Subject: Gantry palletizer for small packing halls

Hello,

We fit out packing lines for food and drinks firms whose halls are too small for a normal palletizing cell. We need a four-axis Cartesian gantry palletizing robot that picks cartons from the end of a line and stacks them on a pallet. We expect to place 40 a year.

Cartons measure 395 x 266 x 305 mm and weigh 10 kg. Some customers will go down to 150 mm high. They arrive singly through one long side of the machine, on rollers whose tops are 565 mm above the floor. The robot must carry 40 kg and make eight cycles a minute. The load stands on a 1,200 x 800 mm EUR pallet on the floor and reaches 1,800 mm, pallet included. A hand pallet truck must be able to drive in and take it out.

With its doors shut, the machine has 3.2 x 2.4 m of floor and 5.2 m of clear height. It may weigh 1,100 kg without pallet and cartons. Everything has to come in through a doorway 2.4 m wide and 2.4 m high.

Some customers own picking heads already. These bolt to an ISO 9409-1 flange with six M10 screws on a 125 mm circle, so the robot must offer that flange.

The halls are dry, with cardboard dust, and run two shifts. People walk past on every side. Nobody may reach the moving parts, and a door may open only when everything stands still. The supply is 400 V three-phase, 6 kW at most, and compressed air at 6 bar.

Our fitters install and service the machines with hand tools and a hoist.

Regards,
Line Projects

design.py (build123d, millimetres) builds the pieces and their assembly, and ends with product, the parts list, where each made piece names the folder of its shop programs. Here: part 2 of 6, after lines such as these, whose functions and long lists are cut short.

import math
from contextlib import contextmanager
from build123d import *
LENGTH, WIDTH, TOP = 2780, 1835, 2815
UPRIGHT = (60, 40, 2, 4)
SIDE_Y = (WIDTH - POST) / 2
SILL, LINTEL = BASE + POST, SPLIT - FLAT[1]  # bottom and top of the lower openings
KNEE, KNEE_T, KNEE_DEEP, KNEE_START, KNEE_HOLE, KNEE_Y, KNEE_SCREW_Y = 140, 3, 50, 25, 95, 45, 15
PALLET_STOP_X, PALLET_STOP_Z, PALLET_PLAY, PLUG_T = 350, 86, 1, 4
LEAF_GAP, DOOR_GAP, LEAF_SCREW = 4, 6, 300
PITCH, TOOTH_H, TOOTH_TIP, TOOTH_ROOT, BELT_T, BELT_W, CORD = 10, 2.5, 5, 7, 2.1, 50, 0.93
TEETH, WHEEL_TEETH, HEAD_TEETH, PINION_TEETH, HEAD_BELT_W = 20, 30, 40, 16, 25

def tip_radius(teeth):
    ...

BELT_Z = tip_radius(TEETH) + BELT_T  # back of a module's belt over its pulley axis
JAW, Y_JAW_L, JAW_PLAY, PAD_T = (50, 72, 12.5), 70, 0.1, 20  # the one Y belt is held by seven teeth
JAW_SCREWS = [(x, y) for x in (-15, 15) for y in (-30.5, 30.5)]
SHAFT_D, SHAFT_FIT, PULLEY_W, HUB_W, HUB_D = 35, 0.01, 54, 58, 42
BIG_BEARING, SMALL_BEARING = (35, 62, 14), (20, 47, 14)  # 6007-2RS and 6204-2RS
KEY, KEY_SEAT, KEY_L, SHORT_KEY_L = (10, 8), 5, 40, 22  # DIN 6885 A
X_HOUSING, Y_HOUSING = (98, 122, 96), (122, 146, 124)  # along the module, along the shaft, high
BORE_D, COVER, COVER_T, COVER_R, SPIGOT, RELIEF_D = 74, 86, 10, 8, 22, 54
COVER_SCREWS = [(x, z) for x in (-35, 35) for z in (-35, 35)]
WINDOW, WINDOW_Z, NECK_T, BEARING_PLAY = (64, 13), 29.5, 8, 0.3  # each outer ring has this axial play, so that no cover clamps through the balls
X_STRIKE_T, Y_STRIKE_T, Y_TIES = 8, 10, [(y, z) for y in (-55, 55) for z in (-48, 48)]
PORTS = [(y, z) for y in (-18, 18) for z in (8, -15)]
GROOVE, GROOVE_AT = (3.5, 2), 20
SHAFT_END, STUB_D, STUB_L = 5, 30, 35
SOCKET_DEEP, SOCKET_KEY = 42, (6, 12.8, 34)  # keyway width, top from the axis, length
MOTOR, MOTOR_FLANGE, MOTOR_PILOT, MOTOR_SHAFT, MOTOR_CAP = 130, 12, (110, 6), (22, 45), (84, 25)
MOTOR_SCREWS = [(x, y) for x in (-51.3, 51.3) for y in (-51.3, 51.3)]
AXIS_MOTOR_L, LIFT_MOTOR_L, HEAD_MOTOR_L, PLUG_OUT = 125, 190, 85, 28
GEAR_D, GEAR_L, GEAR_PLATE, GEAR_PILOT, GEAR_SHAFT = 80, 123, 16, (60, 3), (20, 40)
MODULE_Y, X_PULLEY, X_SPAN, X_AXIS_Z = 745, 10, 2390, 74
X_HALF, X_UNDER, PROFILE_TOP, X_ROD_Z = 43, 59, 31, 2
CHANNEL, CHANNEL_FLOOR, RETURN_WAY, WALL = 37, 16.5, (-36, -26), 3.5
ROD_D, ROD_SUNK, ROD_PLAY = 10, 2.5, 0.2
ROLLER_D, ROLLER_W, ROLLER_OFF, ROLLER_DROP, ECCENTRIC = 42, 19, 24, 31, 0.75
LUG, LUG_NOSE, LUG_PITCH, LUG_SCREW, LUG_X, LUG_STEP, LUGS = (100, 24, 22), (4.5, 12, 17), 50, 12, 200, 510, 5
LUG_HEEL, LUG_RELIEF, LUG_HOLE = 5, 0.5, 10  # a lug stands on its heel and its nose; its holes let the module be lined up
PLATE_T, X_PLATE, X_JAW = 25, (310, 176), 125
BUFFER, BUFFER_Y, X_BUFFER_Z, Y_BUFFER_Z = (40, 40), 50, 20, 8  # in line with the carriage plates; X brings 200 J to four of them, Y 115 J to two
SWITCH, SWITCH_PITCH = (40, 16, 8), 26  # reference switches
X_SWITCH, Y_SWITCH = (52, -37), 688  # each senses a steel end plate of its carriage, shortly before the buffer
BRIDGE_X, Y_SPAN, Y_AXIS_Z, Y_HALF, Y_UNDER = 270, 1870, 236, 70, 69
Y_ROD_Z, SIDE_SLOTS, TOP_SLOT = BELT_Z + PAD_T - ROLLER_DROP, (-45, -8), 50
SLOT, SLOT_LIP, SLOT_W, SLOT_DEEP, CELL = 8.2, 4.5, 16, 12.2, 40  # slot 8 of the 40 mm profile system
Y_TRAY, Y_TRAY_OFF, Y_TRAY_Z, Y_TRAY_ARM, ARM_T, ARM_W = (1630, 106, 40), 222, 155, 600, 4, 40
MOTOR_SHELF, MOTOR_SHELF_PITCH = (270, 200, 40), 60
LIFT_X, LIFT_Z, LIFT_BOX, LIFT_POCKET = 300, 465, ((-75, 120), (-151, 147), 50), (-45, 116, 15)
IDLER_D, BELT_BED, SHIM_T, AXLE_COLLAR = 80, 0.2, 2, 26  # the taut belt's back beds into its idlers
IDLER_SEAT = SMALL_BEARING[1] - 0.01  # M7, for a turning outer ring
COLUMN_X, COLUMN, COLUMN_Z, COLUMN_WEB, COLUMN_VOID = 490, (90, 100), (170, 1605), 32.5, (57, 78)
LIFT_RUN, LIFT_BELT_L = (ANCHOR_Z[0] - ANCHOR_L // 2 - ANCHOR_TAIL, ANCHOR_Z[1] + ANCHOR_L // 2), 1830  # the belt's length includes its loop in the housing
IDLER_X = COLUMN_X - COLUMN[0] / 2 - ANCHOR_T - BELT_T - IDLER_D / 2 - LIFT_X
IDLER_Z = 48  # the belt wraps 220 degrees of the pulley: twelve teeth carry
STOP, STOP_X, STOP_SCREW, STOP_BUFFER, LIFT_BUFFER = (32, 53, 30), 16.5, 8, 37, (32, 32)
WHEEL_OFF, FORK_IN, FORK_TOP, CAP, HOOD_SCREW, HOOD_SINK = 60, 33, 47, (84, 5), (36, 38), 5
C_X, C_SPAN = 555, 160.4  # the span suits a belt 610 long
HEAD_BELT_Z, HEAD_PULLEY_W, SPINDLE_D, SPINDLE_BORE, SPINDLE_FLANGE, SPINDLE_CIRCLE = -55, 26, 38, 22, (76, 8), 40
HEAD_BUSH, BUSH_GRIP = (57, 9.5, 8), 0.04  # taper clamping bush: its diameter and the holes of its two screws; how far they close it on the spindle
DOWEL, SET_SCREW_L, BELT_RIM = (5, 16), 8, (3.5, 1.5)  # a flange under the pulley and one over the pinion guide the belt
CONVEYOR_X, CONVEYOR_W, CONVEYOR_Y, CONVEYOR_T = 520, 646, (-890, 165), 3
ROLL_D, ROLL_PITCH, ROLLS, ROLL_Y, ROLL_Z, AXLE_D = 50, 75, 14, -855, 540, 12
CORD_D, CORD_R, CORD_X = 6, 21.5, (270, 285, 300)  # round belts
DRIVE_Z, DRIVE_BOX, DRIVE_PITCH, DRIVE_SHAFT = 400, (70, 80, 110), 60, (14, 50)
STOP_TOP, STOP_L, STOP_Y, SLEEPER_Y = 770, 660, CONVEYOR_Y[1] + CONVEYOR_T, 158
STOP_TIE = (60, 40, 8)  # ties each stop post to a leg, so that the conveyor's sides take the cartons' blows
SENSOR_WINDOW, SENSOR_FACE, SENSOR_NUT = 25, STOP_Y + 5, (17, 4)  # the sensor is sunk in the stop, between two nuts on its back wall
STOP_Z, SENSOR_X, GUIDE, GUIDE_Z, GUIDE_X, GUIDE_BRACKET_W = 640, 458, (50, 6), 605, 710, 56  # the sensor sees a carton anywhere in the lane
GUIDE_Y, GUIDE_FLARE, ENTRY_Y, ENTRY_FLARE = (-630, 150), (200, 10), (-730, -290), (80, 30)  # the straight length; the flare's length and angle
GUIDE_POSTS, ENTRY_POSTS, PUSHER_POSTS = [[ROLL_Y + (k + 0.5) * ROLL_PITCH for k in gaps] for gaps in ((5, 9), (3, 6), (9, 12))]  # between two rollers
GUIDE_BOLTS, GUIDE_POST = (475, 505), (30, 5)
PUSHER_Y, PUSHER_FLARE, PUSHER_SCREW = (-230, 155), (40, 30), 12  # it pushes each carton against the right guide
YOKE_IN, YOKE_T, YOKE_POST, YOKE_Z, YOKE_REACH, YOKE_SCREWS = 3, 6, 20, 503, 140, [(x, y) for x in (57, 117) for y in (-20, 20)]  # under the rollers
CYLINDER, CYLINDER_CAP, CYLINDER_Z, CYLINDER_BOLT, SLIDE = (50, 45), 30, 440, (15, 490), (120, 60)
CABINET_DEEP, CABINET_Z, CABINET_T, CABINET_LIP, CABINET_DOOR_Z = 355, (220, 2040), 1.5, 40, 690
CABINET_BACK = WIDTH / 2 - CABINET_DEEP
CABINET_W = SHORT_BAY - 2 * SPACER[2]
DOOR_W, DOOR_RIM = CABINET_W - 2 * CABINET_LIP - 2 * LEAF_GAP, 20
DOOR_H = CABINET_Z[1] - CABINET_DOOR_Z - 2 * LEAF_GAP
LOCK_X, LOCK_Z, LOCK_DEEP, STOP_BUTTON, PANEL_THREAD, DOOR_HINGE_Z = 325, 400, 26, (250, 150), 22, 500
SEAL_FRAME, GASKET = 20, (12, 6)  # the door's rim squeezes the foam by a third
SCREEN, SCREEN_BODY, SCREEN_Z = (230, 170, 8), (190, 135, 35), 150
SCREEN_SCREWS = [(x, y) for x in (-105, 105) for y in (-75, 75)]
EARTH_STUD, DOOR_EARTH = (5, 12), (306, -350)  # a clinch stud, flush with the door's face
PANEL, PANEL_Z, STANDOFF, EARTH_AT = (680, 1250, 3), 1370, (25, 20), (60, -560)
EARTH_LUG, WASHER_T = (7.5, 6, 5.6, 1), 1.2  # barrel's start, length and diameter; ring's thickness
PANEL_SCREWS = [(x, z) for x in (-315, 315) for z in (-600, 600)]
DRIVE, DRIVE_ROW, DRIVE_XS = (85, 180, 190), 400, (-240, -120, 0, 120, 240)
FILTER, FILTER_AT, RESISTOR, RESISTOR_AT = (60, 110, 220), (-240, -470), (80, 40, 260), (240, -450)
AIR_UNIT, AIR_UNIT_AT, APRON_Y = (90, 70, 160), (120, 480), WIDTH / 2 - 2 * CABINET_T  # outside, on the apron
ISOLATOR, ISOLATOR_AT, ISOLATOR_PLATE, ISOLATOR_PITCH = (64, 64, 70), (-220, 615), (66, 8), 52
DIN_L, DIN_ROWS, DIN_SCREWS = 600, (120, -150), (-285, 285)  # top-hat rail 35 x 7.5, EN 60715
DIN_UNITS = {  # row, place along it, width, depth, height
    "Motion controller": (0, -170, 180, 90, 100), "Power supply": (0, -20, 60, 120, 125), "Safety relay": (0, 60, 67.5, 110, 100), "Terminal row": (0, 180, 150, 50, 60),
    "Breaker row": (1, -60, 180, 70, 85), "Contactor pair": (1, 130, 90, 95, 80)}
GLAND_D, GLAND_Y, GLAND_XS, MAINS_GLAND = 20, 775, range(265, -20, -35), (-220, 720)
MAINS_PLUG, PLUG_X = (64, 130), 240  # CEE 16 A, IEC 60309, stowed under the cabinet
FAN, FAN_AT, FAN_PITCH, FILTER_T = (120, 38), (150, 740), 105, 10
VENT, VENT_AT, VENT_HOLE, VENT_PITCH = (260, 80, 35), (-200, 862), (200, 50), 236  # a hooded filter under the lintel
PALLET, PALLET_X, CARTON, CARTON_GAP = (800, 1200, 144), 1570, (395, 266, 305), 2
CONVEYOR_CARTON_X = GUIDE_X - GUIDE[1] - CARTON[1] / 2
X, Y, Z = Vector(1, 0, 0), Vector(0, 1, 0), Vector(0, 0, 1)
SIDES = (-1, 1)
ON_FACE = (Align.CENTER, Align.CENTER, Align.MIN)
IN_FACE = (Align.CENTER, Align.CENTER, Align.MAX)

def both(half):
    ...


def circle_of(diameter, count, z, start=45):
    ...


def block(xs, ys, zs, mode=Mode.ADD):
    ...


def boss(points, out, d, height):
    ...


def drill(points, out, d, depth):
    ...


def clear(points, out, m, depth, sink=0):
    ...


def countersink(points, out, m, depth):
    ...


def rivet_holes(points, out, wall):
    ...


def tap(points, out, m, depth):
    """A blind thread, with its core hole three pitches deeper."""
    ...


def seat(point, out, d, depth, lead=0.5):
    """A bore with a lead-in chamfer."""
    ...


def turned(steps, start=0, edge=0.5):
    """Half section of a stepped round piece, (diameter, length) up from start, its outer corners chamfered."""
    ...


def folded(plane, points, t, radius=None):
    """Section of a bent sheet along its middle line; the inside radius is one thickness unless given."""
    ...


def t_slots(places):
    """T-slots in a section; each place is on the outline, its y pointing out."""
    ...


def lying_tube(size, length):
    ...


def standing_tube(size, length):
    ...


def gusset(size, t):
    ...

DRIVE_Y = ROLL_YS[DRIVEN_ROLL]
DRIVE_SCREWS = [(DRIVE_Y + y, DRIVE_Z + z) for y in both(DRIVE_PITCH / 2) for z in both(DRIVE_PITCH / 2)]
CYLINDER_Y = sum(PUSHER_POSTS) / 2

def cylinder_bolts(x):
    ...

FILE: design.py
def groove_mouth():
    with BuildPart() as ring:
        Cylinder(ROLL_D, CORD_D + 0.1)
        Cylinder(CORD_R, CORD_D + 0.1, mode=Mode.SUBTRACT)
    return ring.part


def make_roller_axle():
    """Bolted through both sides, it ties them together."""
    half = CONVEYOR_W / 2
    with BuildPart() as axle:
        revolve(turned([(18, 2.9), (AXLE_D, 2 * half - 5.8), (18, 2.9)], -half, 0.3), Axis.Z)
        for s in SIDES:
            drill([(0, 0, s * half)], Z * s, 8, 15)
    return axle.part


def round_belt(span):
    with BuildPart() as belt:
        with BuildSketch():
            with Locations((span / 2, 0)):
                SlotCenterToCenter(span, 2 * CORD_R + CORD_D)
                SlotCenterToCenter(span, 2 * CORD_R - CORD_D, mode=Mode.SUBTRACT)
        extrude(amount=CORD_D / 2, both=True)
        fillet(belt.faces().filter_by(Axis.Z).edges(), CORD_D / 2 - 0.05)
    return belt.part


def make_roller_belt():
    return round_belt(ROLL_PITCH)


def make_conveyor_belt():
    return round_belt(ROLL_Z - DRIVE_Z)


PULLEY_HUB, PULLEY_SET_Z = (30, 14), -15


def make_conveyor_pulley():
    with BuildPart() as pulley:
        revolve(turned([PULLEY_HUB, (ROLL_D, 16)], -22), Axis.Z)
        Torus(CORD_R, CORD_D / 2 + 0.05, mode=Mode.SUBTRACT)
        add(groove_mouth(), mode=Mode.SUBTRACT)
        drill([(0, 0, 8)], Z, DRIVE_SHAFT[0], 30)
        drill([(0, 0, PULLEY_SET_Z)], -Y, 5, PULLEY_HUB[0])
        block((0, DRIVE_SHAFT[0] / 2 + 2.3), both(2.5), (-22, 8), Mode.SUBTRACT)
    return pulley.part


def make_conveyor_motor():
    """Worm gear motor: its face on x = 0, the output along -x, the motor toward -y."""
    deep, wide, high = DRIVE_BOX
    with BuildPart() as motor:
        block((0, deep), both(wide / 2), both(high / 2))
        fillet(motor.edges().filter_by(Axis.X), 8)
        boss([(62, -wide / 2 - 20, 20)], -Y, 115, 170)
        boss([(deep - 25, -wide / 2, 20)], -Y, 50, 20)
        block((100, 145), (-170, -90), (-15, 55))  # terminal box
        drill([(0, 0, 0)], -X, DRIVE_SHAFT[0] + 0.1, 20)
        drill([(20, 0, 0)], -X, 50.2, 20.2)
        drill([(0, y - DRIVE_Y, z - DRIVE_Z) for y, z in DRIVE_SCREWS], -X, 6, 12)
    return motor.part


def make_conveyor_motor_shaft():
    with BuildPart() as shaft:
        boss([(20.1, 0, 0)], -X, DRIVE_SHAFT[0], DRIVE_SHAFT[1] + 20.1)
        boss([(20.1, 0, 0)], X, 50, 20)
        block((-DRIVE_SHAFT[1] + 2, -DRIVE_SHAFT[1] + 28), both(2.5), (-DRIVE_SHAFT[0] / 2 - 2, 0))
    return shaft.part


def make_stop_post():
    return standing_tube(UPRIGHT, STOP_TOP - SILL)


def make_tube_plug():  # its ribs press on the tube's walls; drawn smooth
    width, depth, wall, r = UPRIGHT
    with BuildPart() as cap:
        with BuildSketch():
            RectangleRounded(width, depth, r)
        extrude(amount=PLUG_T)
        chamfer(cap.faces().sort_by(Axis.Z)[-1].edges(), 1.5)
        with BuildSketch():
            RectangleRounded(width - 2 * wall, depth - 2 * wall, r - wall)
            RectangleRounded(width - 4 * wall, depth - 4 * wall, 1, mode=Mode.SUBTRACT)
        extrude(amount=-14)
    return cap.part


def make_carton_stop():
    """The cartons meet its +z face."""
    _, deep, wall, _ = UPRIGHT
    eye = [(SENSOR_X - CONVEYOR_X, 0, deep / 2)]
    with BuildPart() as bar:
        add(lying_tube(UPRIGHT, STOP_L))
        clear(eye, Z, 12, deep)
        drill(eye, Z, SENSOR_WINDOW, wall)
    return bar.part


def make_stop_tie():
    """The post's side lies on x = 0, the leg's back on y = 0."""
    (length, width, t), leg = STOP_TIE, (STOP_L - CONVEYOR_W) / 2
    with BuildPart() as tie:
        add(gusset((length, width), t))
        block((0, leg), (0, CONVEYOR_T), (0, t), Mode.SUBTRACT)  # clears the conveyor's side
    return tie.part


def make_carton_sensor():
    with BuildPart() as sensor:
        revolve(turned([(12, 45), (9, 10)]), Axis.Z)
    return sensor.part


def make_sensor_nut():
    with BuildPart() as nut:
        extrude(hexagon(SENSOR_NUT[0], 0), amount=SENSOR_NUT[1], dir=Z)
        Hole(6)
    return nut.part


def guide_strip(ys, flare, screws):
    """Its back lies on x = 0 and its entry flares toward -x."""
    (height, t), length, lean = GUIDE, flare[0], math.radians(flare[1])
    with BuildPart() as strip:
        line = [(t / 2, ys[1]), (t / 2, ys[0]), (t / 2 - length * math.sin(lean), ys[0] - length * math.cos(lean))]
        extrude(folded(Plane.XY, line, t), amount=height / 2, both=True)
        countersink(screws, X, 6, t)
    return strip.part


def make_carton_guide():
    return guide_strip(GUIDE_Y, GUIDE_FLARE, [(GUIDE[1], y, 0) for y in GUIDE_POSTS])


def make_entry_guide():
    return guide_strip(ENTRY_Y, ENTRY_FLARE, [(GUIDE[1], y, 0) for y in ENTRY_POSTS])


def pusher_screws(x, z):
    return [(x, y, z + u) for y in PUSHER_POSTS for u in both(PUSHER_SCREW)]


def make_pusher_plate():
    return guide_strip(PUSHER_Y, PUSHER_FLARE, pusher_screws(GUIDE[1], 0))


def yoke_screws(z):
    return [(x, CYLINDER_Y + y, z) for x, y in YOKE_SCREWS]


def make_pusher_yoke():
    """Its two posts rise between the rollers; their backs lie on x = 0."""
    t, root, half = YOKE_T, 4 * YOKE_T, (PUSHER_POSTS[1] - PUSHER_POSTS[0] + YOKE_POST) / 2
    with BuildPart() as yoke:
        with BuildSketch(Plane.XY.offset(YOKE_Z)):
            with Locations((0, CYLINDER_Y)):
                Polygon((root, -half), (2 * root, -half), (YOKE_REACH, -SLIDE[1] / 2), (YOKE_REACH, SLIDE[1] / 2), (2 * root, half), (root, half), align=None)
        extrude(amount=t)
        for y in PUSHER_POSTS:
            line = [(root, YOKE_Z + t / 2), (t / 2, YOKE_Z + t / 2), (t / 2, GUIDE_Z + GUIDE[0] / 2)]
            extrude(folded(Plane.XZ.offset(-y), line, t), amount=YOKE_POST / 2, both=True)
        clear(yoke_screws(YOKE_Z + t), Z, 6, t)
        drill(pusher_screws(t, GUIDE_Z), X, 6, t)
    return yoke.part


PUSHER_STROKE = CONVEYOR_CARTON_X - CARTON[1] / 2 - (CONVEYOR_X - CONVEYOR_W / 2 + YOKE_IN + YOKE_T + GUIDE[1])
CYLINDER_TOP = CYLINDER_Z + CYLINDER[1]


def make_pusher_cylinder():
    """Rodless, between the conveyor's sides from x = 0; its stroke stop is set for the carton's width."""
    ys, stop = [CYLINDER_Y + y for y in both(CYLINDER[0] / 2)], CYLINDER_CAP + SLIDE[0] + PUSHER_STROKE
    with BuildPart() as barrel:
        block((0, CONVEYOR_W), ys, (CYLINDER_Z, CYLINDER_TOP))
        for start in (0, stop, CONVEYOR_W - CYLINDER_CAP):
            block((start, start + CYLINDER_CAP), ys, (CYLINDER_Z, YOKE_Z - 3))
        for y in ys:  # the guide's grooves
            block((CYLINDER_CAP, CONVEYOR_W - CYLINDER_CAP), (y - 4, y + 4), (CYLINDER_TOP - 16, CYLINDER_TOP - 8), Mode.SUBTRACT)
        block((CYLINDER_CAP, CYLINDER_CAP + 90), (CYLINDER_Y - 11, CYLINDER_Y + 11), (CYLINDER_Z - 35, CYLINDER_Z))  # its valve
        for x, out in ((0, -X), (CONVEYOR_W, X)):
            drill(cylinder_bolts(x), out, 6, 15)
    return barrel.part


def make_pusher_slide():
    xs, half = (CYLINDER_CAP, CYLINDER_CAP + SLIDE[0]), CYLINDER[0] / 2
    with BuildPart() as slider:
        block(xs, [CYLINDER_Y + y for y in both(SLIDE[1] / 2)], (CYLINDER_TOP - 15.95, YOKE_Z))
        block(xs, [CYLINDER_Y + y for y in both(half + 0.05)], (CYLINDER_TOP - 8.05, CYLINDER_TOP + 0.05), Mode.SUBTRACT)
        block(xs, [CYLINDER_Y + y for y in both(half - 3.95)], (CYLINDER_Z, CYLINDER_TOP), Mode.SUBTRACT)
        drill([(x + YOKE_IN, y, z) for x, y, z in yoke_screws(YOKE_Z)], Z, 6, 12)
    return slider.part


def make_guide_post():
    width, t = GUIDE_POST
    with BuildPart() as post:
        block((-t, 0), both(width / 2), (GUIDE_BOLTS[0] - 15, GUIDE_Z + 20))
        fillet(post.edges().filter_by(Axis.X), 5)
        clear([(0, 0, z) for z in (*GUIDE_BOLTS, GUIDE_Z)], X, 6, t)
    return post.part


GUIDE_REACH = CONVEYOR_X + CONVEYOR_W / 2 + CONVEYOR_T - GUIDE_X


def make_guide_bracket():
    t, top = ARM_T, GUIDE_Z + 35
    with BuildPart() as bracket:
        line = [(t / 2, GUIDE_BOLTS[0] - 15), (t / 2, top), (t / 2 - GUIDE_REACH, top), (t / 2 - GUIDE_REACH, GUIDE_Z - 20)]
        extrude(folded(Plane.XZ, line, t), amount=GUIDE_BRACKET_W / 2, both=True)
        clear([(t, 0, z) for z in GUIDE_BOLTS], X, 6, t)
        clear([(-GUIDE_REACH, 0, GUIDE_Z)], -X, 6, t)
    return bracket.part


# Cabinet
CABINET_H = CABINET_Z[1] - CABINET_Z[0]
SIDE_DEEP = CABINET_DEEP - CABINET_T
CABINET_SCREW_Y = SIDE_Y - KNEE_SCREW_Y


def make_cabinet_side():
    """Its outer face lies on x = 0, its front on y = 0."""
    t = CABINET_T
    with BuildPart() as side:
        line = [(CABINET_LIP - t / 2, 0.5 - LOCK_DEEP), (CABINET_LIP - t / 2, -t / 2), (t / 2, -t / 2), (t / 2, t / 2 - SIDE_DEEP), (CABINET_LIP, t / 2 - SIDE_DEEP)]
        extrude(folded(Plane.XY, line, t, 2), amount=CABINET_H / 2, both=True)
        clear([(t, CABINET_SCREW_Y - WIDTH / 2, z) for z in both((LINTEL - SILL) / 2 - KNEE_HOLE)], X, 5, t)
    return side.part


def make_cabinet_back():
    with BuildPart() as back:
        block(both(CABINET_W / 2 - 4), (0, CABINET_T), CABINET_Z)
    return back.part


def vent_screws(z, at=VENT_AT):
    return [(at[0] + x, at[1], z) for x in both(VENT_PITCH / 2)]


def make_roof_vent():
    """The air leaves through its mat and out under the hood's edge."""
    length, width, height = VENT
    with BuildPart() as vent:
        Box(length, width, height, align=ON_FACE)
        chamfer(vent.edges().group_by(Axis.Z)[-1], 5)
        block(both(VENT_HOLE[0] / 2), both(VENT_HOLE[1] / 2), (0, height - 4), Mode.SUBTRACT)
        for z in (8, 15, 22):
            block(both(VENT_HOLE[0] / 2), both(width), (z, z + 4), Mode.SUBTRACT)
        drill(vent_screws(0, (0, 0)), -Z, 4, 12)
    return vent.part


def make_fan_filter():
    size = FAN[0]
    with BuildPart() as grille:
        with BuildSketch():
            RectangleRounded(size + 4, size + 4, 6)
            with GridLocations(1, 12, 1, 7):
                SlotOverall(90, 9, mode=Mode.SUBTRACT)
        extrude(amount=-FILTER_T)
        clear([(x - FAN_AT[0], y - FAN_AT[1], 0) for x, y, _ in fan_screws(0)], Z, 4, FILTER_T)
    return grille.part


def make_cabinet_roof():
    with BuildPart() as roof:
        with BuildSketch():
            with Locations((0, CABINET_BACK + CABINET_DEEP / 2)):
                RectangleRounded(CABINET_W, CABINET_DEEP, 3)
            with Locations(VENT_AT):
                RectangleRounded(*VENT_HOLE, 5, mode=Mode.SUBTRACT)
        extrude(amount=CABINET_T)
        clear(vent_screws(CABINET_T), Z, 4, CABINET_T)
        drill([(x, GLAND_Y, CABINET_T) for x in GLAND_XS], Z, GLAND_D + 0.5, CABINET_T)
    return roof.part


def fan_screws(z):
    return [(FAN_AT[0] + x, FAN_AT[1] + y, z) for x in both(FAN_PITCH / 2) for y in both(FAN_PITCH / 2)]


FLOOR_GLANDS = [MAINS_GLAND, (MAINS_GLAND[0] + 60, MAINS_GLAND[1]), (340, 620), (300, 620), (260, 620)]  # mains, pressure switch, conveyor motor, carton sensor, pusher


def make_cabinet_floor():
    with BuildPart() as floor:
        with BuildSketch():
            with Locations((0, CABINET_BACK + CABINET_DEEP / 2)):
                RectangleRounded(CABINET_W, CABINET_DEEP, 3)
            with Locations(FAN_AT):
                with GridLocations(1, 12, 1, 7):
                    SlotOverall(90, 8, mode=Mode.SUBTRACT)
        extrude(amount=-CABINET_T)
        drill([(x, y, 0) for x, y in FLOOR_GLANDS], Z, GLAND_D + 0.5, CABINET_T)
        clear(fan_screws(0), Z, 4, CABINET_T)
    return floor.part


def isolator_screws(y):
    return [(ISOLATOR_AT[0] + x, y, ISOLATOR_AT[1]) for x in both(ISOLATOR_PITCH / 2)]


def make_cabinet_apron():
    """Its face lies on y = 0; its top is folded in to the sealing frame."""
    t, back = CABINET_T, WIDTH / 2 - APRON_Y + 0.5 - LOCK_DEEP
    with BuildPart() as apron:
        line = [(-t / 2, CABINET_Z[0]), (-t / 2, CABINET_DOOR_Z - t / 2), (back, CABINET_DOOR_Z - t / 2)]
        extrude(folded(Plane.YZ, line, t), amount=CABINET_W / 2 - CABINET_LIP, both=True)
        drill([(ISOLATOR_AT[0], 0, ISOLATOR_AT[1])], Y, 12, t)
        clear(isolator_screws(0), Y, 4, t)
        rivet_holes(unit_screws(AIR_UNIT_AT, AIR_UNIT, 0), Y, t)
    return apron.part


def door_ring(gap, border, t):
    """A frame so far outside the door's edge, from y = 0 toward +y."""
    with BuildPart() as ring:
        with BuildSketch(Plane.XZ):
            Rectangle(DOOR_W + 2 * gap, DOOR_H + 2 * gap)
            RectangleRounded(DOOR_W + 2 * (gap - border), DOOR_H + 2 * (gap - border), 3, mode=Mode.SUBTRACT)
        extrude(amount=t, dir=Y)
    return ring.part


def make_sealing_frame():
    return door_ring(LEAF_GAP, SEAL_FRAME, CABINET_T)


def make_door_gasket():
    return door_ring(LEAF_GAP - 1, *GASKET)


def make_cabinet_door():
    """Its face lies on y = 0."""
    t, x, z = CABINET_T, (DOOR_W - CABINET_T) / 2, (DOOR_H - CABINET_T) / 2
    with BuildPart() as door:  # the rim's corners are welded shut; drawn open
        extrude(folded(Plane.XY, [(-x, -DOOR_RIM), (-x, -t / 2), (x, -t / 2), (x, -DOOR_RIM)], t), amount=DOOR_H / 2 - 2 * t, both=True)
        extrude(folded(Plane.YZ, [(-DOOR_RIM, -z), (-t / 2, -z), (-t / 2, z), (-DOOR_RIM, z)], t), amount=DOOR_W / 2 - 2 * t, both=True)
        drill([(-LOCK_X, 0, z) for z in both(LOCK_Z)] + [(-STOP_BUTTON[0], 0, STOP_BUTTON[1])], Y, 22.4, t)
        block(both(SCREEN_BODY[0] / 2 + 0.5), (-t, 0), [SCREEN_Z + z for z in both(SCREEN_BODY[1] / 2 + 0.5)], Mode.SUBTRACT)
        clear([(x, 0, SCREEN_Z + z) for x, z in SCREEN_SCREWS], Y, 4, t)
        drill([(DOOR_EARTH[0], 0, DOOR_EARTH[1])], Y, EARTH_STUD[0], t)
    return door.part


def make_cabinet_lock():
    """Quarter-turn lock; z points out of the door."""
    with BuildPart() as lock:
        revolve(turned([(PANEL_THREAD, LOCK_DEEP - 0.1), (30, 4)], 0.1 - LOCK_DEEP), Axis.Z)
        drill([(0, 0, 4)], Z, 12.1, LOCK_DEEP + 4)
        drill([(0, 0, 4)], Z, 16.2, 3.1)
    return lock.part


def make_lock_spindle():
    with BuildPart() as spindle:
        boss([(0, 0, -LOCK_DEEP)], Z, 12, LOCK_DEEP + 2)
        boss([(0, 0, 1)], Z, 16, 3)
        block(both(4), both(4), (-LOCK_DEEP - 2.5, 9))
        drill([(0, 0, -LOCK_DEEP - 2.5)], -Z, 6, 14)
    return spindle.part


def make_lock_tongue():
    with BuildPart() as tongue:
        block((-12, 56), both(10), (-LOCK_DEEP - 3, -LOCK_DEEP))
        chamfer(tongue.edges().filter_by(Axis.Z), 5)
        block(both(4.05), both(4.05), (-2 * LOCK_DEEP, 0), Mode.SUBTRACT)
    return tongue.part


def make_panel_nut():
    with BuildPart() as nut:
        with BuildSketch():
            RegularPolygon(13.5, 6, major_radius=False)
            Circle(PANEL_THREAD / 2, mode=Mode.SUBTRACT)
        extrude(amount=5)
    return nut.part


def make_stop_button():
    with BuildPart() as button:
        revolve(turned([(18, 25), (PANEL_THREAD, 15), (30, 8), (18, 8), (40, 12)], -40), Axis.Z)
    return button.part


def make_isolator():
    """It lies behind the apron, whose inner face is on y = 0."""
    width, height, deep = ISOLATOR
    with BuildPart() as switch:
        block(both(width / 2), (-deep, 0), both(height / 2))
        drill([(0, 0, 0)], Y, 8.1, 20)
        drill([(x, 0, 0) for x in both(ISOLATOR_PITCH / 2)], Y, 4, 14)
        drill([(x, -deep, z) for x in (-21, -7, 7, 21) for z in both(22)], -Y, 5, 6)  # terminals
    return switch.part


def make_isolator_handle():
    size, t = ISOLATOR_PLATE
    with BuildPart() as handle:
        block(both(size / 2), (0, t), both(size / 2))
        fillet(handle.edges().filter_by(Axis.Y), 5)
        boss([(0, t, 0)], Y, 42, 12)
        block(both(6), (t, t + 34), both(28))
        drill([(6, t + 23, z) for z in both(16)], X, 8, 12)  # for padlocks
        boss([(0, 0, 0)], -Y, 8, 18)
        clear([(x, t, 0) for x in both(ISOLATOR_PITCH / 2)], Y, 4, t)
    return handle.part


def make_touch_panel():
    """z points out of the door."""
    with BuildPart() as panel:
        with BuildSketch():
            RectangleRounded(*SCREEN[:2], 6)
        extrude(amount=SCREEN[2])
        Box(*SCREEN_BODY, align=IN_FACE)
        with Locations((0, 0, SCREEN[2])):
            Box(154, 87, 0.5, align=IN_FACE, mode=Mode.SUBTRACT)  # the glass
        drill([(x, y, 0) for x, y in SCREEN_SCREWS], -Z, 4, SCREEN[2] - 1.5)
    return panel.part


def make_earth_stud():
    with BuildPart() as stud:
        boss([(0, 0, 0)], Z, *EARTH_STUD)
        chamfer(stud.edges().group_by(Axis.Z)[-1], 0.6)
    return stud.part


def make_panel_standoff():
    with BuildPart() as standoff:
        revolve(turned([STANDOFF]), Axis.Z)
        tap([(0, 0, STANDOFF[1])], Z, 6, 12)
    return standoff.part


def unit_screws(at, size, y):
    return [(at[0], y, at[1] + z) for z in both(size[2] / 2 + 8)]


PANEL_UNITS = [((x, DRIVE_ROW), DRIVE) for x in DRIVE_XS] + [(FILTER_AT, FILTER), (RESISTOR_AT, RESISTOR)]
PANEL_NUTS = [p for at, size in PANEL_UNITS for p in unit_screws(at, size, 0)] + [(x, 0, z) for x in DIN_SCREWS for z in DIN_ROWS] + [(EARTH_AT[0], 0, EARTH_AT[1])]


def make_mounting_panel():
    """Its front lies on y = 0."""
    width, height, t = PANEL
    with BuildPart() as panel:
        block(both(width / 2), (-t, 0), both(height / 2))
        fillet(panel.edges().filter_by(Axis.Y), 5)
        clear([(x, 0, z) for x, z in PANEL_SCREWS], Y, 6, t)
        rivet_holes(PANEL_NUTS, Y, t)
    return panel.part


def make_earth_lug():
    with BuildPart() as lug:
        with BuildSketch():
            Circle(4.75)
            Rectangle(EARTH_LUG[0] + 1, 4.8, align=(Align.MIN, Align.CENTER))
            Circle(2.65, mode=Mode.SUBTRACT)
        extrude(amount=EARTH_LUG[3])
        boss([(EARTH_LUG[0], 0, EARTH_LUG[2] / 2)], X, EARTH_LUG[2], EARTH_LUG[1])
    return lug.part


def make_spring_washer():  # DIN 127 B 5
    with BuildPart() as washer:
        Cylinder(4.6, WASHER_T, align=ON_FACE)
        Hole(2.55)
    return washer.part


def panel_unit(size, fins):
    width, deep, height = size
    with BuildPart() as unit:
        block(both(width / 2), (0, deep), both(height / 2))
        block(both(width / 2), (0, 3), both(height / 2 + 16))
        with Locations((0, deep / 5 + 3, 0)):
            with GridLocations(width / (fins + 1), 1, fins, 1):
                Box(4, deep / 4, height, mode=Mode.SUBTRACT)
        for z in both(height / 4):  # plugs
            block(both(10), (deep, deep + 12), (z - 25, z + 25))
        clear(unit_screws((0, 0), size, 3), Y, 5, 3)
    return unit.part


def make_servo_drive():
    return panel_unit(DRIVE, 6)


def make_conveyor_inverter():
    return panel_unit(DRIVE, 4)


def make_mains_filter():
    return panel_unit(FILTER, 1)


def make_braking_resistor():
    return panel_unit(RESISTOR, 6)


def make_din_rail():
    with BuildPart() as rail:
        with BuildSketch(Plane.YZ):
            Polygon((0, 0), (1, 0), (1, 12.5), (7.5, 12.5), (7.5, 17.5), (6.5, 17.5), (6.5, 13.5), (0, 13.5), align=None)
            mirror(about=Plane.XZ)
        extrude(amount=DIN_L / 2, both=True)
        clear([(x, 1, 0) for x in DIN_SCREWS], Y, 5, 1)
    return rail.part


def din_unit(name):
    width, deep, height = DIN_UNITS[name][2:]
    with BuildPart() as unit:
        block(both(width / 2), (4, 0.6 * deep), both(height / 2))
        block(both(width / 2), (4, deep), both(22.5))
        block(both(width), (6.5, 7.5), both(17.5), Mode.SUBTRACT)  # the clip round the rail
        block(both(width), (0, 7.5), both(16), Mode.SUBTRACT)
        count = int(width // 18)
        drill([((k - (count - 1) / 2) * 18, 0.6 * deep, z) for k in range(count) for z in both(height / 4 + 11.5)], Y, 5, 6)  # terminals
    return unit.part


def make_motion_controller():
    return din_unit("Motion controller")


def make_power_supply():
    return din_unit("Power supply")


def make_safety_relay():
    return din_unit("Safety relay")


def make_terminal_row():
    return din_unit("Terminal row")


def make_breaker_row():
    return din_unit("Breaker row")


def make_contactor_pair():
    return din_unit("Contactor pair")


def make_cabinet_fan():
    size, height = FAN
    with BuildPart() as fan:
        with BuildSketch():
            RectangleRounded(size, size, 6)
            Circle(size / 2 - 3, mode=Mode.SUBTRACT)
            Circle(24)
            with PolarLocations(size / 4, 7):
                Rectangle(size / 2 - 3, 6)
        extrude(amount=height)
        drill([(x - FAN_AT[0], y - FAN_AT[1], 0) for x, y, _ in fan_screws(0)], -Z, 4, 12)
    return fan.part


def make_mains_plug():
    d, length = MAINS_PLUG
    with BuildPart() as body:
        revolve(turned([(30, 25), (d - 10, length - 75), (d, 13), (d - 8, 37)], 0, 2), Axis.Z)
        drill([(0, 0, length)], Z, d - 14, 36)
        boss(circle_of(26.5, 5, length - 36), Z, 5, 34)
    return body.part


def make_cable_gland():  # M20 x 1.5
    with BuildPart() as gland:
        revolve(turned([(GLAND_D, 10), (24, 22)], -10), Axis.Z)
        with BuildSketch():
            RegularPolygon(12.5, 6, major_radius=False)
        extrude(amount=6)
        drill([(0, 0, 22)], Z, 14, 32)
    return gland.part


def make_gland_nut():
    with BuildPart() as nut:
        with BuildSketch():
            RegularPolygon(12, 6, major_radius=False)
            Circle(GLAND_D / 2, mode=Mode.SUBTRACT)
        extrude(amount=4)
    return nut.part


def make_air_unit():
    width, deep, height = AIR_UNIT
    with BuildPart() as unit:
        block(both(width / 2), (0, 3), both(height / 2 + 16))
        block(both(width / 2), (0, deep), (0, 45))
        boss([(0, deep / 2 + 3, 0)], -Z, 48, height / 2 - 5)  # filter bowl
        boss([(0, deep / 2 + 3, 45)], Z, 36, 30)  # regulator knob
        boss([(0, deep, 22)], Y, 40, 15)  # gauge
        drill([(width / 2, deep / 2, 22)], X, 10, width)
        clear(unit_screws((0, 0), AIR_UNIT, 3), Y, 5, 3)
    return unit.part


# The work
def make_pallet():  # EUR pallet, EN 13698-1
    width, length, height = PALLET
    with BuildPart() as pallet:
        for x, w in ((-350, 100), (0, 145), (350, 100)):
            block((x - w / 2, x + w / 2), both(length / 2), (0, 22))
            for y in (-527.5, 0, 527.5):
                block((x - w / 2, x + w / 2), (y - 72.5, y + 72.5), (22, 100))
        for y in (-527.5, 0, 527.5):
            block(both(width / 2), (y - 72.5, y + 72.5), (100, 122))
        for x, w in ((-327.5, 145), (-163.75, 100), (0, 145), (163.75, 100), (327.5, 145)):
            block((x - w / 2, x + w / 2), both(length / 2), (122, height))
        with BuildSketch() as outline:
            Rectangle(width, length)
            chamfer(outline.vertices(), 17)
        extrude(amount=height, mode=Mode.INTERSECT)
    return pallet.part


def make_carton():
    length, width, height = CARTON
    with BuildPart() as carton:
        Box(length, width, height, align=ON_FACE)
        chamfer(carton.edges(), 3)
        block(both(length), both(1), (height - 2, height), Mode.SUBTRACT)  # between the flaps
    return carton.part


# Belts and pulleys: shafts along y, a belt runs in the xz plane from the origin toward +x
def belt_point(s, inset, teeth, span):
    """The point s along the pitch line from the top of the first pulley, inset from the pulleys' tips."""
    p1, p2 = (n * PITCH / (2 * math.pi) for n in teeth)
    r1, r2 = (tip_radius(n) - inset for n in teeth)
    a = math.asin((p1 - p2) / span)
    run, wrap = span * math.cos(a), p2 * (math.pi - 2 * a)
    if s < run:
        return r1 * math.sin(a) + s * math.cos(a), r1 * math.cos(a) - s * math.sin(a)
    if s < run + wrap:
        t = a + (s - run) / p2
        return span + r2 * math.sin(t), r2 * math.cos(t)
    if (s := s - run - wrap) < run:
        return span + r2 * math.sin(a) - s * math.cos(a), -r2 * math.cos(a) - s * math.sin(a)
    t = math.pi - a + (s - run) / p1
    return r1 * math.sin(t), r1 * math.cos(t)


TOOTH = [(-TOOTH_ROOT / 2, -0.03), (-TOOTH_TIP / 2, TOOTH_H), (TOOTH_TIP / 2, TOOTH_H), (TOOTH_ROOT / 2, -0.03)]


def toothed_belt(teeth, span, width):
    count = round((2 * span + sum(teeth) * PITCH / 2 + ((teeth[0] - teeth[1]) * PITCH / (2 * math.pi)) ** 2 / span) / PITCH)
    r1, r2 = (tip_radius(n) + BELT_T for n in teeth)
    a = math.asin((r1 - r2) / span)
    start, end = Vector(r1 * math.sin(a), -width / 2, r1 * math.cos(a)), Vector(span + r2 * math.sin(a), -width / 2, r2 * math.cos(a))
    lengths = count // 10  # each strand's back in lengths of about five teeth
    upper = [start + (end - start) * k / lengths for k in range(lengths + 1)]
    lower = [Vector(p.X, p.Y, -p.Z) for p in upper]
    wraps = [Edge.make_three_point_arc(upper[k], (x, -width / 2, 0), lower[k]) for k, x in ((0, -r1), (-1, span + r2))]
    back = Wire([Edge.make_line(p, q) for strand in (upper, lower) for p, q in zip(strand, strand[1:])] + wraps)
    with BuildPart() as belt:
        inside = [belt_point((k + 0.5) * PITCH + u, inset, teeth, span) for k in range(count) for u, inset in TOOTH]
        extrude(Face(back, [Wire.make_polygon([(x, -width / 2, z) for x, z in inside])]), amount=width, dir=Y, clean=False)
    return belt.part


def make_x_belt():  # cut from the roll; its ends meet between the jaws, drawn closed
    return toothed_belt((TEETH, TEETH), X_SPAN, BELT_W)


def make_y_belt():
    return toothed_belt((TEETH, TEETH), Y_SPAN, BELT_W)


WHEEL_Z = (COLUMN_Z[0] - WHEEL_OFF, COLUMN_Z[1] + WHEEL_OFF)


def make_telescope_belt():
    return toothed_belt((WHEEL_TEETH, WHEEL_TEETH), WHEEL_Z[1] - WHEEL_Z[0], BELT_W)


def make_head_belt():
    return toothed_belt((HEAD_TEETH, PINION_TEETH), C_SPAN, HEAD_BELT_W)


def make_lift_belt():
    """The run that lies along the column; its teeth count from each anchor to the housing. The land is on x = 0."""
    length, below = LIFT_RUN[1] - LIFT_RUN[0], LIFT_Z - LIFT_RUN[0]
    teeth = [(k + 0.5) * PITCH for k in range(below // PITCH)] + [length - (k + 0.5) * PITCH for k in reversed(range((length - below) // PITCH))]
    with BuildPart() as belt:
        with BuildSketch(Plane.XZ):
            front = [(max(inset, 0), z + u) for z in teeth for u, inset in TOOTH]
            Polygon((-BELT_T, 0), (0, 0), *front, (0, length), (-BELT_T, length), align=None)
        extrude(amount=BELT_W / 2, both=True)
    return belt.part


def make_lift_belt_loop():
    """The same belt where it leaves the column, round the idlers and the drive pulley."""
    r, bend, wrap = BELT_Z - BELT_T / 2, (IDLER_D + BELT_T) / 2, math.radians(18)
    a = math.atan2(IDLER_Z, IDLER_X) + math.acos((r + bend) / math.hypot(IDLER_X, IDLER_Z))  # where it meets the pulley
    on_pulley, on_idler = Vector(r * math.cos(a), r * math.sin(a)), Vector(IDLER_X - bend * math.cos(a), IDLER_Z - bend * math.sin(a))
    end = Vector(IDLER_X + bend * math.cos(wrap), IDLER_Z - bend * math.sin(wrap))
    turns = [k * 360 / TEETH for k in range(TEETH)]
    with BuildPart() as loop:
        with BuildSketch(Plane.XZ):
            with BuildLine():
                RadiusArc(on_idler, end, -bend)
                Line(on_pulley, on_idler)
                mirror(about=Plane.XZ)
                ThreePointArc(on_pulley, (-r, 0), (on_pulley.X, -on_pulley.Y))
            trace(line_width=BELT_T)
            for angle in [angle + 180 / TEETH for angle in turns if math.degrees(a) < angle + 180 / TEETH < 360 - math.degrees(a)]:
                with Locations(Rot(0, 0, angle)):
                    Polygon(*[(tip_radius(TEETH) - inset + 0.5 * (inset < 0), u * (1 - inset / r)) for u, inset in TOOTH], align=None)
        extrude(amount=BELT_W / 2, both=True)
    return loop.part


def toothed_wheel(teeth, width, first):
    """first: the angle of the first groove from the top, toward +x."""
    r = tip_radius(teeth)
    with BuildPart() as wheel:
        with BuildSketch(Plane.XZ):
            Circle(r)
            with PolarLocations(r, teeth, start_angle=90 - first):
                Polygon((1, 4.1), (-TOOTH_H - 0.35, 2.5), (-TOOTH_H - 0.35, -2.5), (1, -4.1), align=None, mode=Mode.SUBTRACT)
        extrude(amount=width / 2, both=True)
    return wheel.part


def keyed_bore(d, width, key, depth):
    drill([(0, width / 2, 0)], Y, d, width)
    block(both(key / 2), both(width), (0, d / 2 + depth), Mode.SUBTRACT)


def make_belt_pulley():
    with BuildPart() as pulley:
        add(toothed_wheel(TEETH, PULLEY_W, 180 / TEETH))
        boss([(0, -HUB_W / 2, 0)], Y, HUB_D, HUB_W)
        keyed_bore(SHAFT_D + 2 * SHAFT_FIT, HUB_W, KEY[0], 3.3)
    return pulley.part


def idler_seats():
    _, outer, width = SMALL_BEARING
    drill([(0, PULLEY_W / 2, 0)], Y, outer - 6, PULLEY_W)
    for s in SIDES:
        seat((0, s * PULLEY_W / 2, 0), Y * s, IDLER_SEAT, width)


def make_telescope_wheel():
    with BuildPart() as wheel:
        add(toothed_wheel(WHEEL_TEETH, PULLEY_W, 180 / WHEEL_TEETH))
        idler_seats()
    return wheel.part


HEAD_LEAN = math.asin((HEAD_TEETH - PINION_TEETH) * PITCH / (2 * math.pi * C_SPAN))


def belt_flange(teeth, s):
    r = tip_radius(teeth)
    with BuildSketch(Plane.XZ.offset(-s * HEAD_PULLEY_W / 2)) as ring:
        Circle(r + BELT_RIM[0])
        Circle(r - 2 * BELT_RIM[0], mode=Mode.SUBTRACT)
    return ring.sketch

def make_head_pulley():
    with BuildPart() as pulley:
        add(toothed_wheel(HEAD_TEETH, HEAD_PULLEY_W, math.degrees(HEAD_LEAN) - 180 / HEAD_TEETH))
        extrude(belt_flange(HEAD_TEETH, -1), amount=BELT_RIM[1], dir=-Y)
        keyed_bore(SPINDLE_D - BUSH_GRIP, HEAD_PULLEY_W, KEY[0], 3.3)
        d, screw, deep = HEAD_BUSH  # the bush is drawn in one with the pulley
        drill([(x, HEAD_PULLEY_W / 2, 0) for x in both(d / 2)], Y, screw, deep)
        block(both(0.75), both(HEAD_PULLEY_W), (-d / 2, 0), Mode.SUBTRACT)  # its slit
    return pulley.part


PINION_GROOVE = math.degrees(HEAD_LEAN) + (0.5 - C_SPAN * math.cos(HEAD_LEAN) / PITCH) % 1 * 360 / PINION_TEETH
PINION_SET = Z.rotate(Axis.Y, PINION_GROOVE + 90)  # its set screw lies in a groove


def make_head_pinion():
    with BuildPart() as pulley:
        add(toothed_wheel(PINION_TEETH, HEAD_PULLEY_W, PINION_GROOVE))
        extrude(belt_flange(PINION_TEETH, 1), amount=BELT_RIM[1], dir=Y)
        keyed_bore(GEAR_SHAFT[0], HEAD_PULLEY_W, SOCKET_KEY[0], 2.8)
        drill([(0, 0, 0)], -PINION_SET, 5, tip_radius(PINION_TEETH))
    return pulley.part


def clamp_section(length, t):
    """An extruded bar with the AT10 profile, its grooves on z = 0; drawn in z and x."""
    half, tooth = (length + PITCH - TOOTH_ROOT) / 2, [(0, -TOOTH_ROOT), (-TOOTH_H - JAW_PLAY, -TOOTH_TIP), (-TOOTH_H - JAW_PLAY, TOOTH_TIP), (0, TOOTH_ROOT)]
    grooves = [(z, (k + 0.5) * PITCH - length / 2 + w / 2 + math.copysign(JAW_PLAY, w)) for k in range(length // PITCH) for z, w in tooth]
    with BuildSketch() as section:
        Polygon((-t, half), (-t, -half), (0, -half), *grooves, (0, half), align=None)
    return section.sketch


def clamp_bar(length, width, t):
    with BuildPart() as bar:
        with BuildSketch(Plane.ZX):
            add(clamp_section(length, t))
        extrude(amount=width / 2, both=True)
    return bar.part


def belt_jaw(length):
    with BuildPart() as jaw:
        add(clamp_bar(length, *JAW[1:]))
        drill([(x, y, -JAW[2]) for x, y in JAW_SCREWS], -Z, 5, JAW[2])
    return jaw.part


def make_belt_jaw():
    return belt_jaw(JAW[0])


def make_y_belt_jaw():
    return belt_jaw(Y_JAW_L)


def belt_pad(length):
    with BuildPart() as pad:
        Box(length, JAW[1], PAD_T, align=ON_FACE)
        clear([(x, y, PAD_T) for x, y in JAW_SCREWS], Z, 5, PAD_T)
    return pad.part


def make_belt_pad():
    return belt_pad(JAW[0])


def make_y_belt_pad():
    return belt_pad(Y_JAW_L)


def bearing_ring(size, outer):
    d, big, width = size
    step = 0.27 * (big - d)
    with BuildPart() as ring:
        with BuildSketch(Plane.XZ) as section:
            inside, outside = ((d + step) / 2 + 0.05, big / 2) if outer else (d / 2, (d + step) / 2)
            with Locations((inside, 0)):
                Rectangle(outside - inside, width, align=(Align.MIN, Align.MIN))
            chamfer(section.vertices().group_by(Axis.X)[-1 if outer else 0], 0.5)
            with Locations(((d + step) / 2, width / 2)):  # the ball track
                Rectangle(4 + 0.1 * outer, 6 + 0.1 * outer, mode=Mode.SUBTRACT if outer else Mode.ADD)
            if outer:
                with Locations((inside, 0), (inside, width)):  # the seals lie below the faces
                    Rectangle(0.42 * (big - d), 1, mode=Mode.SUBTRACT)
        revolve(axis=Axis.Z)
    return ring.part


def make_shaft_bearing_inner():
    return bearing_ring(BIG_BEARING, False)


def make_shaft_bearing_outer():
    return bearing_ring(BIG_BEARING, True)


def make_idler_bearing_inner():
    return bearing_ring(SMALL_BEARING, False)


def make_idler_bearing_outer():
    return bearing_ring(SMALL_BEARING, True)


def parallel_key(length):
    with BuildPart() as key:
        with BuildSketch(Plane.YZ):
            SlotOverall(length, KEY[0], rotation=90)
        extrude(amount=KEY[1], dir=X)
    return key.part


def make_key():
    return parallel_key(KEY_L)


def make_short_key():
    return parallel_key(SHORT_KEY_L)


def pulley_shaft(behind, ahead, stub=0):
    """Along z, the pulley's middle on z = 0; the gearbox's shaft enters at the upper end."""
    with BuildPart() as shaft:
        revolve(turned([(STUB_D, stub)] * bool(stub) + [(SHAFT_D + SHAFT_FIT, behind + ahead)], -behind - stub, 1), Axis.Z)
        with Locations((SHAFT_D / 2 - KEY_SEAT, 0, 0)):
            add(parallel_key(KEY_L), mode=Mode.SUBTRACT)
        seat((0, 0, ahead), Z, GEAR_SHAFT[0], SOCKET_DEEP)
        block((-SOCKET_KEY[1], 0), both(SOCKET_KEY[0] / 2), (ahead - SOCKET_KEY[2], ahead), Mode.SUBTRACT)
        drill([(-SHAFT_D / 2 - 1, 0, ahead - SOCKET_KEY[2] - 2)], -X, 9, 11)  # run-out for the keyway
    return shaft.part


SHORT_SHAFT = (LIFT_BOX[2] - SHAFT_END,) * 2
X_SHAFT = (X_HOUSING[1] / 2 - SHAFT_END, X_HOUSING[1] / 2 - SHAFT_END, SHAFT_END + STUB_L)
Y_SHAFT = (Y_HOUSING[1] / 2 - SHAFT_END,) * 2
SPACER_L = (Y_HOUSING[1] - X_HOUSING[1]) / 2


def make_short_shaft():
    return pulley_shaft(*SHORT_SHAFT)


def make_x_shaft():
    return pulley_shaft(*X_SHAFT)


def make_y_shaft():
    return pulley_shaft(*Y_SHAFT)


def sleeve(outer, bore, length):
    with BuildPart() as ring:
        revolve(turned([(outer, length)]), Axis.Z)
        drill([(0, 0, length)], Z, bore, length)
    return ring.part


def make_pulley_spacer():
    return sleeve(HUB_D, SHAFT_D + 0.1, SPACER_L)


def pulley_housing(size):
    """The profile meets its +x face."""
    length, width, _ = size
    with BuildPart() as housing:
        Box(*size)
        for s in SIDES:
            with BuildSketch(Plane.XZ.offset(-s * width / 2)):
                RectangleRounded(COVER + 0.4, COVER + 0.4, COVER_R + 0.2)
            extrude(amount=COVER_T, dir=Y * -s, mode=Mode.SUBTRACT)
            face = s * (width / 2 - COVER_T)
            seat((0, face, 0), Y * s, BORE_D, width / 2)
            tap([(x, face, z) for x, z in COVER_SCREWS], Y * s, 6, 16)
        extrude(Pos(length / 2) * belt_windows(), amount=length / 2 - 5, dir=-X, mode=Mode.SUBTRACT)
    return housing.part


def make_x_housing():
    length, width, height = X_HOUSING
    with BuildPart() as housing:
        add(pulley_housing(X_HOUSING))
        clear([(-length / 2, y, z) for y, z in PORTS], -X, 6, length, length - NECK_T)
        for u in both(GROOVE_AT):
            block((u - GROOVE[0] / 2, u + GROOVE[0] / 2), both(width), (height / 2 - GROOVE[1], height), Mode.SUBTRACT)
        for u in both(GROOVE_AT + 8):
            block((-length, GROOVE[1] - length / 2), both(width), (u - GROOVE[0] / 2, u + GROOVE[0] / 2), Mode.SUBTRACT)
    return housing.part


def motor_shelf_screws(z):
    return [(x, 0, z) for x in both(MOTOR_SHELF_PITCH / 2)]


def make_y_housing():
    with BuildPart() as housing:
        add(pulley_housing(Y_HOUSING))
        clear([(Y_HOUSING[0] / 2, y, z) for y, z in Y_TIES], X, 8, Y_HOUSING[0])
        tap(motor_shelf_screws(-Y_HOUSING[2] / 2), -Z, 6, 15)
    return housing.part


def belt_windows():
    with BuildSketch(Plane.YZ) as windows:
        with Locations(*[(0, z) for z in both(WINDOW_Z)]):
            SlotOverall(*WINDOW)
    return windows.sketch


def make_x_strike_plate():
    """Between housing and profile; the buffers meet its ears."""
    w, h, ear, top = X_HOUSING[1] / 2, X_HOUSING[2] / 2, BUFFER_Y + BUFFER[0] / 2, BELT_Z + X_BUFFER_Z + BUFFER[0] / 2
    with BuildPart() as plate:
        with BuildSketch(Plane.YZ):
            Polygon((0, -h), (w, -h), (w, 20), (ear, PROFILE_TOP), (ear, top - 8), (ear - 8, top), (ear - 32, top), (ear - 48, h), (0, h), align=None)
            mirror(about=Plane.YZ)
        extrude(amount=X_STRIKE_T, dir=X)
        extrude(belt_windows(), amount=X_STRIKE_T, dir=X, mode=Mode.SUBTRACT)
        clear([(0, y, z) for y, z in PORTS], -X, 6, X_STRIKE_T)
    return plate.part


def make_y_strike_plate():
    """Screwed to the bridge's end; it carries the housing, and the stops butt on it."""
    with BuildPart() as plate:
        block((0, Y_STRIKE_T), both(Y_HOUSING[1] / 2), both(Y_HOUSING[2] / 2))
        extrude(belt_windows(), amount=Y_STRIKE_T, dir=X, mode=Mode.SUBTRACT)
        countersink([(0, y, z) for y, z in PORTS], -X, 6, Y_STRIKE_T)
        drill([(0, y, z) for y, z in Y_TIES], -X, 8, Y_STRIKE_T)
    return plate.part


def bearing_cover(through):
    """Its outer face lies on z = 0."""
    inner = -COVER_T - SPIGOT
    with BuildPart() as cover:
        with BuildSketch():
            RectangleRounded(COVER, COVER, COVER_R)
        extrude(amount=-COVER_T)
        boss([(0, 0, -COVER_T)], -Z, BORE_D - 0.04, SPIGOT)
        chamfer(cover.faces().sort_by(Axis.Z)[0].edges(), 0.5)
        seat((0, 0, inner), -Z, BIG_BEARING[1], BIG_BEARING[2] + BEARING_PLAY)
        drill([(0, 0, inner)], -Z, RELIEF_D, -inner - (0 if through else SHAFT_END - 1))
        if through:
            seat((0, 0, 0), Z, GEAR_PILOT[0], GEAR_PILOT[1] + 0.5)
        else:
            drill([(0, 0, 0)], Z, 70, 1)
        clear([(x, y, 0) for x, y in COVER_SCREWS], Z, 6, COVER_T, 6.5)
    return cover.part


def make_closed_cover():
    return bearing_cover(False)


def make_open_cover():
    return bearing_cover(True)


# Servo motors and gearboxes: a flange's face on z = 0, its shaft toward -z
def servo_motor(length):
    with BuildPart() as motor:
        with BuildSketch() as flange:
            Rectangle(MOTOR, MOTOR)
            chamfer(flange.vertices(), 5)
        extrude(amount=MOTOR_FLANGE)
        with BuildSketch(Plane.XY.offset(MOTOR_FLANGE)):
            Rectangle(MOTOR - 4, MOTOR - 4)
            with Locations(*[(1.1 * x, 1.1 * y) for x, y in MOTOR_SCREWS]):
                RectangleRounded(30, 30, 9, mode=Mode.SUBTRACT)
        extrude(amount=length - MOTOR_FLANGE)
        revolve(turned([MOTOR_CAP], length - 2, 3), Axis.Z)  # the encoder's cap
        boss([(0, 0, 0)], -Z, MOTOR_PILOT[0] - 0.04, MOTOR_PILOT[1])
        block((0, MOTOR / 2 + 6), both(20), (length - 50, length - 10))
        boss([(MOTOR / 2, 0, length - 30)], X, 28, PLUG_OUT)  # socket for power, brake and encoder
        drill([(0, 0, -MOTOR_PILOT[1])], -Z, MOTOR_SHAFT[0] + 0.1, length + MOTOR_PILOT[1])
        drill([(0, 0, 15)], -Z, 71, length - 35)
        clear([(x, y, 0) for x, y in MOTOR_SCREWS], -Z, 8, MOTOR_FLANGE)
    return motor.part


def servo_rotor(length):
    with BuildPart() as rotor:
        revolve(turned([(MOTOR_SHAFT[0], MOTOR_SHAFT[1] + 15.1), (70, length - 35.2), (MOTOR_SHAFT[0], 19)], -MOTOR_SHAFT[1]), Axis.Z)
    return rotor.part


def make_axis_motor():
    return servo_motor(AXIS_MOTOR_L)


def make_axis_rotor():
    return servo_rotor(AXIS_MOTOR_L)


def make_lift_motor():
    return servo_motor(LIFT_MOTOR_L)


def make_lift_rotor():
    return servo_rotor(LIFT_MOTOR_L)


def make_head_motor():
    return servo_motor(HEAD_MOTOR_L)


def make_head_rotor():
    return servo_rotor(HEAD_MOTOR_L)


def make_gearbox():
    with BuildPart() as case:
        with BuildSketch():
            RectangleRounded(COVER, COVER, COVER_R)
        extrude(amount=COVER_T)
        boss([(0, 0, 0)], Z, GEAR_D, GEAR_L)
        boss([(0, 0, 0)], -Z, GEAR_PILOT[0] - 0.04, GEAR_PILOT[1])
        with BuildSketch(Plane.XY.offset(GEAR_L)) as plate:
            Rectangle(MOTOR, MOTOR)
            chamfer(plate.vertices(), 5)
        extrude(amount=-GEAR_PLATE)
        seat((0, 0, GEAR_L), Z, MOTOR_PILOT[0], MOTOR_PILOT[1] + 0.5)
        drill([(0, 0, GEAR_L)], Z, 44.1, 60)
        drill([(0, 0, 25)], -Z, 64.1, 45.2)
        drill([(0, 0, -GEAR_PILOT[1])], -Z, 25.1, 30)
        clear([(x, y, 0) for x, y in COVER_SCREWS], -Z, 6, COVER_T)
        drill([(x, y, GEAR_L) for x, y in MOTOR_SCREWS], Z, 8, GEAR_PLATE)
        drill([(x, y, GEAR_L) for x, y in COVER_SCREWS], Z, 10.5, GEAR_PLATE)  # for its own screws
    return case.part


def make_gearbox_output():
    d, length = GEAR_SHAFT
    with BuildPart() as output:
        revolve(turned([(d - 0.01, length - 4), (25, 29.1), (64, 30)], -length), Axis.Z)
        block((-d / 2 - 2.5, 0), both(SOCKET_KEY[0] / 2 - 0.01), (3 - length, -8))
    return output.part


def make_gearbox_input():
    with BuildPart() as sun:
        revolve(turned([(64, 14.9), (44, GEAR_L - 80)], 55.2), Axis.Z)
        seat((0, 0, GEAR_L - 9.9), Z, MOTOR_SHAFT[0], MOTOR_SHAFT[1] - 9)
        block((0, 22), both(0.75), (GEAR_L - 35, GEAR_L), Mode.SUBTRACT)  # the slit of its clamp hub
    return sun.part


# X modules and bridge: sections in y and z about the pulleys' axis
X_START, Y_START = X_HOUSING[0] / 2 + X_STRIKE_T, Y_HOUSING[0] / 2 + Y_STRIKE_T
X_PROFILE_L, Y_PROFILE_L = X_SPAN - 2 * X_START, Y_SPAN - 2 * Y_START
CORE = 31  # half width of the middle chambers


def module_section(half, under, rod_z):
    with BuildSketch() as section:
        with Locations((0, (PROFILE_TOP - under) / 2)):
            RectangleRounded(2 * half, PROFILE_TOP + under, 1.5)
        for low, high, width in ((CHANNEL_FLOOR, 2 * PROFILE_TOP, CHANNEL), (RETURN_WAY[1] + WALL, CHANNEL_FLOOR - WALL, CORE), (*RETURN_WAY, CORE), (WALL - under, RETURN_WAY[0] - WALL, CORE)):
            with Locations((0, (low + high) / 2)):
                RectangleRounded(2 * width, high - low, 1.5, mode=Mode.SUBTRACT)
        for y, z in PORTS:
            with Locations((y, z + math.copysign(2, z))):
                SlotOverall(15, 11, rotation=90)
        with Locations(*PORTS):
            Circle(2.5, mode=Mode.SUBTRACT)
        with Locations(*[(y, rod_z) for y in both(half - ROD_SUNK + ROD_PLAY / 2)]):  # the rollers' preload seats each rod on its groove's floor
            Circle((ROD_D + ROD_PLAY) / 2, mode=Mode.SUBTRACT)
    return section.sketch


def x_section():
    with BuildSketch() as section:
        add(module_section(X_HALF, X_UNDER, X_ROD_Z))
        with Locations(*[(y, sum(LUG_NOSE[1:]) / 2 + 0.5 - X_UNDER) for y in both(X_HALF)]):  # for the lugs
            Rectangle(2 * LUG_NOSE[0] + 1, LUG_NOSE[2] - LUG_NOSE[1] + 1, mode=Mode.SUBTRACT)
        with Locations(*[(y, -16) for y in both(X_HALF)]):
            Rectangle(8, 6, mode=Mode.SUBTRACT)
    return section.sketch


def bridge_section():
    slots = [Location((s * Y_HALF, z), -90 * s) for s in SIDES for z in SIDE_SLOTS] + [Location((y, PROFILE_TOP)) for y in both(TOP_SLOT)]
    with BuildSketch() as chambers:
        with Locations(*[(y, (CHANNEL_FLOOR - Y_UNDER) / 2) for y in both((CORE + Y_HALF) / 2)]):
            RectangleRounded(Y_HALF - CORE - 2 * WALL, CHANNEL_FLOOR + Y_UNDER - 2 * WALL, 1.5)
        with Locations(*slots):
            RectangleRounded(SLOT_W + 2 * WALL, 2 * (SLOT_DEEP + WALL), 6, mode=Mode.SUBTRACT)
    with BuildSketch() as section:
        add(module_section(Y_HALF, Y_UNDER, Y_ROD_Z))
        add(chambers.sketch, mode=Mode.SUBTRACT)
        t_slots(slots)
    return section.sketch


def switch_screws(at, y):
    return [(at[0] + x, y, at[1]) for x in both(SWITCH_PITCH / 2)]


def module_profile(section, length):
    with BuildPart() as profile:
        with BuildSketch(Plane.YZ):
            add(section)
        extrude(amount=length)
        for x, out in ((0, -X), (length, X)):
            drill([(x, y, z) for y, z in PORTS], out, 6, 21)
    return profile.part


def make_x_profile():
    with BuildPart() as profile:
        add(module_profile(x_section(), X_PROFILE_L))
        drill(switch_screws(X_SWITCH, X_HALF), Y, 4, X_HALF - CORE)
    return profile.part


def make_bridge_profile():
    return module_profile(bridge_section(), Y_PROFILE_L)


def guide_rod(length):
    with BuildPart() as rod:
        boss([(0, 0, 0)], X, ROD_D, length)
    return rod.part


def make_x_rod():
    return guide_rod(X_PROFILE_L)


def make_y_rod():
    return guide_rod(Y_PROFILE_L)


def lug_section():
    with BuildSketch() as section:
        nose, low, high = LUG_NOSE
        heel = LUG[1] - LUG_HEEL
        Polygon((0, LUG_RELIEF), (heel, LUG_RELIEF), (heel, 0), (LUG[1], 0), (LUG[1], LUG[2] - 2), (LUG[1] - 2, LUG[2]), (0, LUG[2]), (0, high), (-nose, high), (-nose, low), (0, low), align=None)
    return section.sketch


def make_clamping_lug():
    with BuildPart() as lug:
        with BuildSketch(Plane.YZ):
            add(lug_section())
        extrude(amount=LUG[0] / 2, both=True)
        drill([(x, LUG_SCREW, LUG[2]) for x in both(LUG_PITCH / 2)], Z, LUG_HOLE, LUG[2])
    return lug.part


def track_roller(offset):
    """Its shoulder lies on z = 0."""
    with BuildPart() as ring:  # it turns on the stud's ball bearing; drawn in one with the stud
        revolve(turned([(19, 6), (ROLLER_D, ROLLER_W)], -ROLLER_W / 2 - 6), Axis.Z)
        Torus(ROLLER_OFF, ROD_D / 2 + 0.04, mode=Mode.SUBTRACT)
    with BuildPart() as roller:
        revolve(turned([(22, ROLLER_DROP), (12, PLATE_T - 1)], -ROLLER_DROP), Axis.Z)
        with Locations((offset, 0, -ROLLER_DROP)):
            add(ring.part)
        for s in SIDES if offset else ():  # flats for the spanner that sets the preload
            block(both(11), (s * 9.5, s * 11), (-14, -4), Mode.SUBTRACT)
    return roller.part


def make_track_roller():
    return track_roller(0)


def make_eccentric_roller():
    return track_roller(ECCENTRIC)


def stud_buffer(size, m):
    with BuildPart() as buffer:
        revolve(turned([(m, 6), size], -6), Axis.Z)
    return buffer.part


def make_buffer():
    return stud_buffer(BUFFER, 8)


def make_lift_buffer():
    return stud_buffer(LIFT_BUFFER, 6)
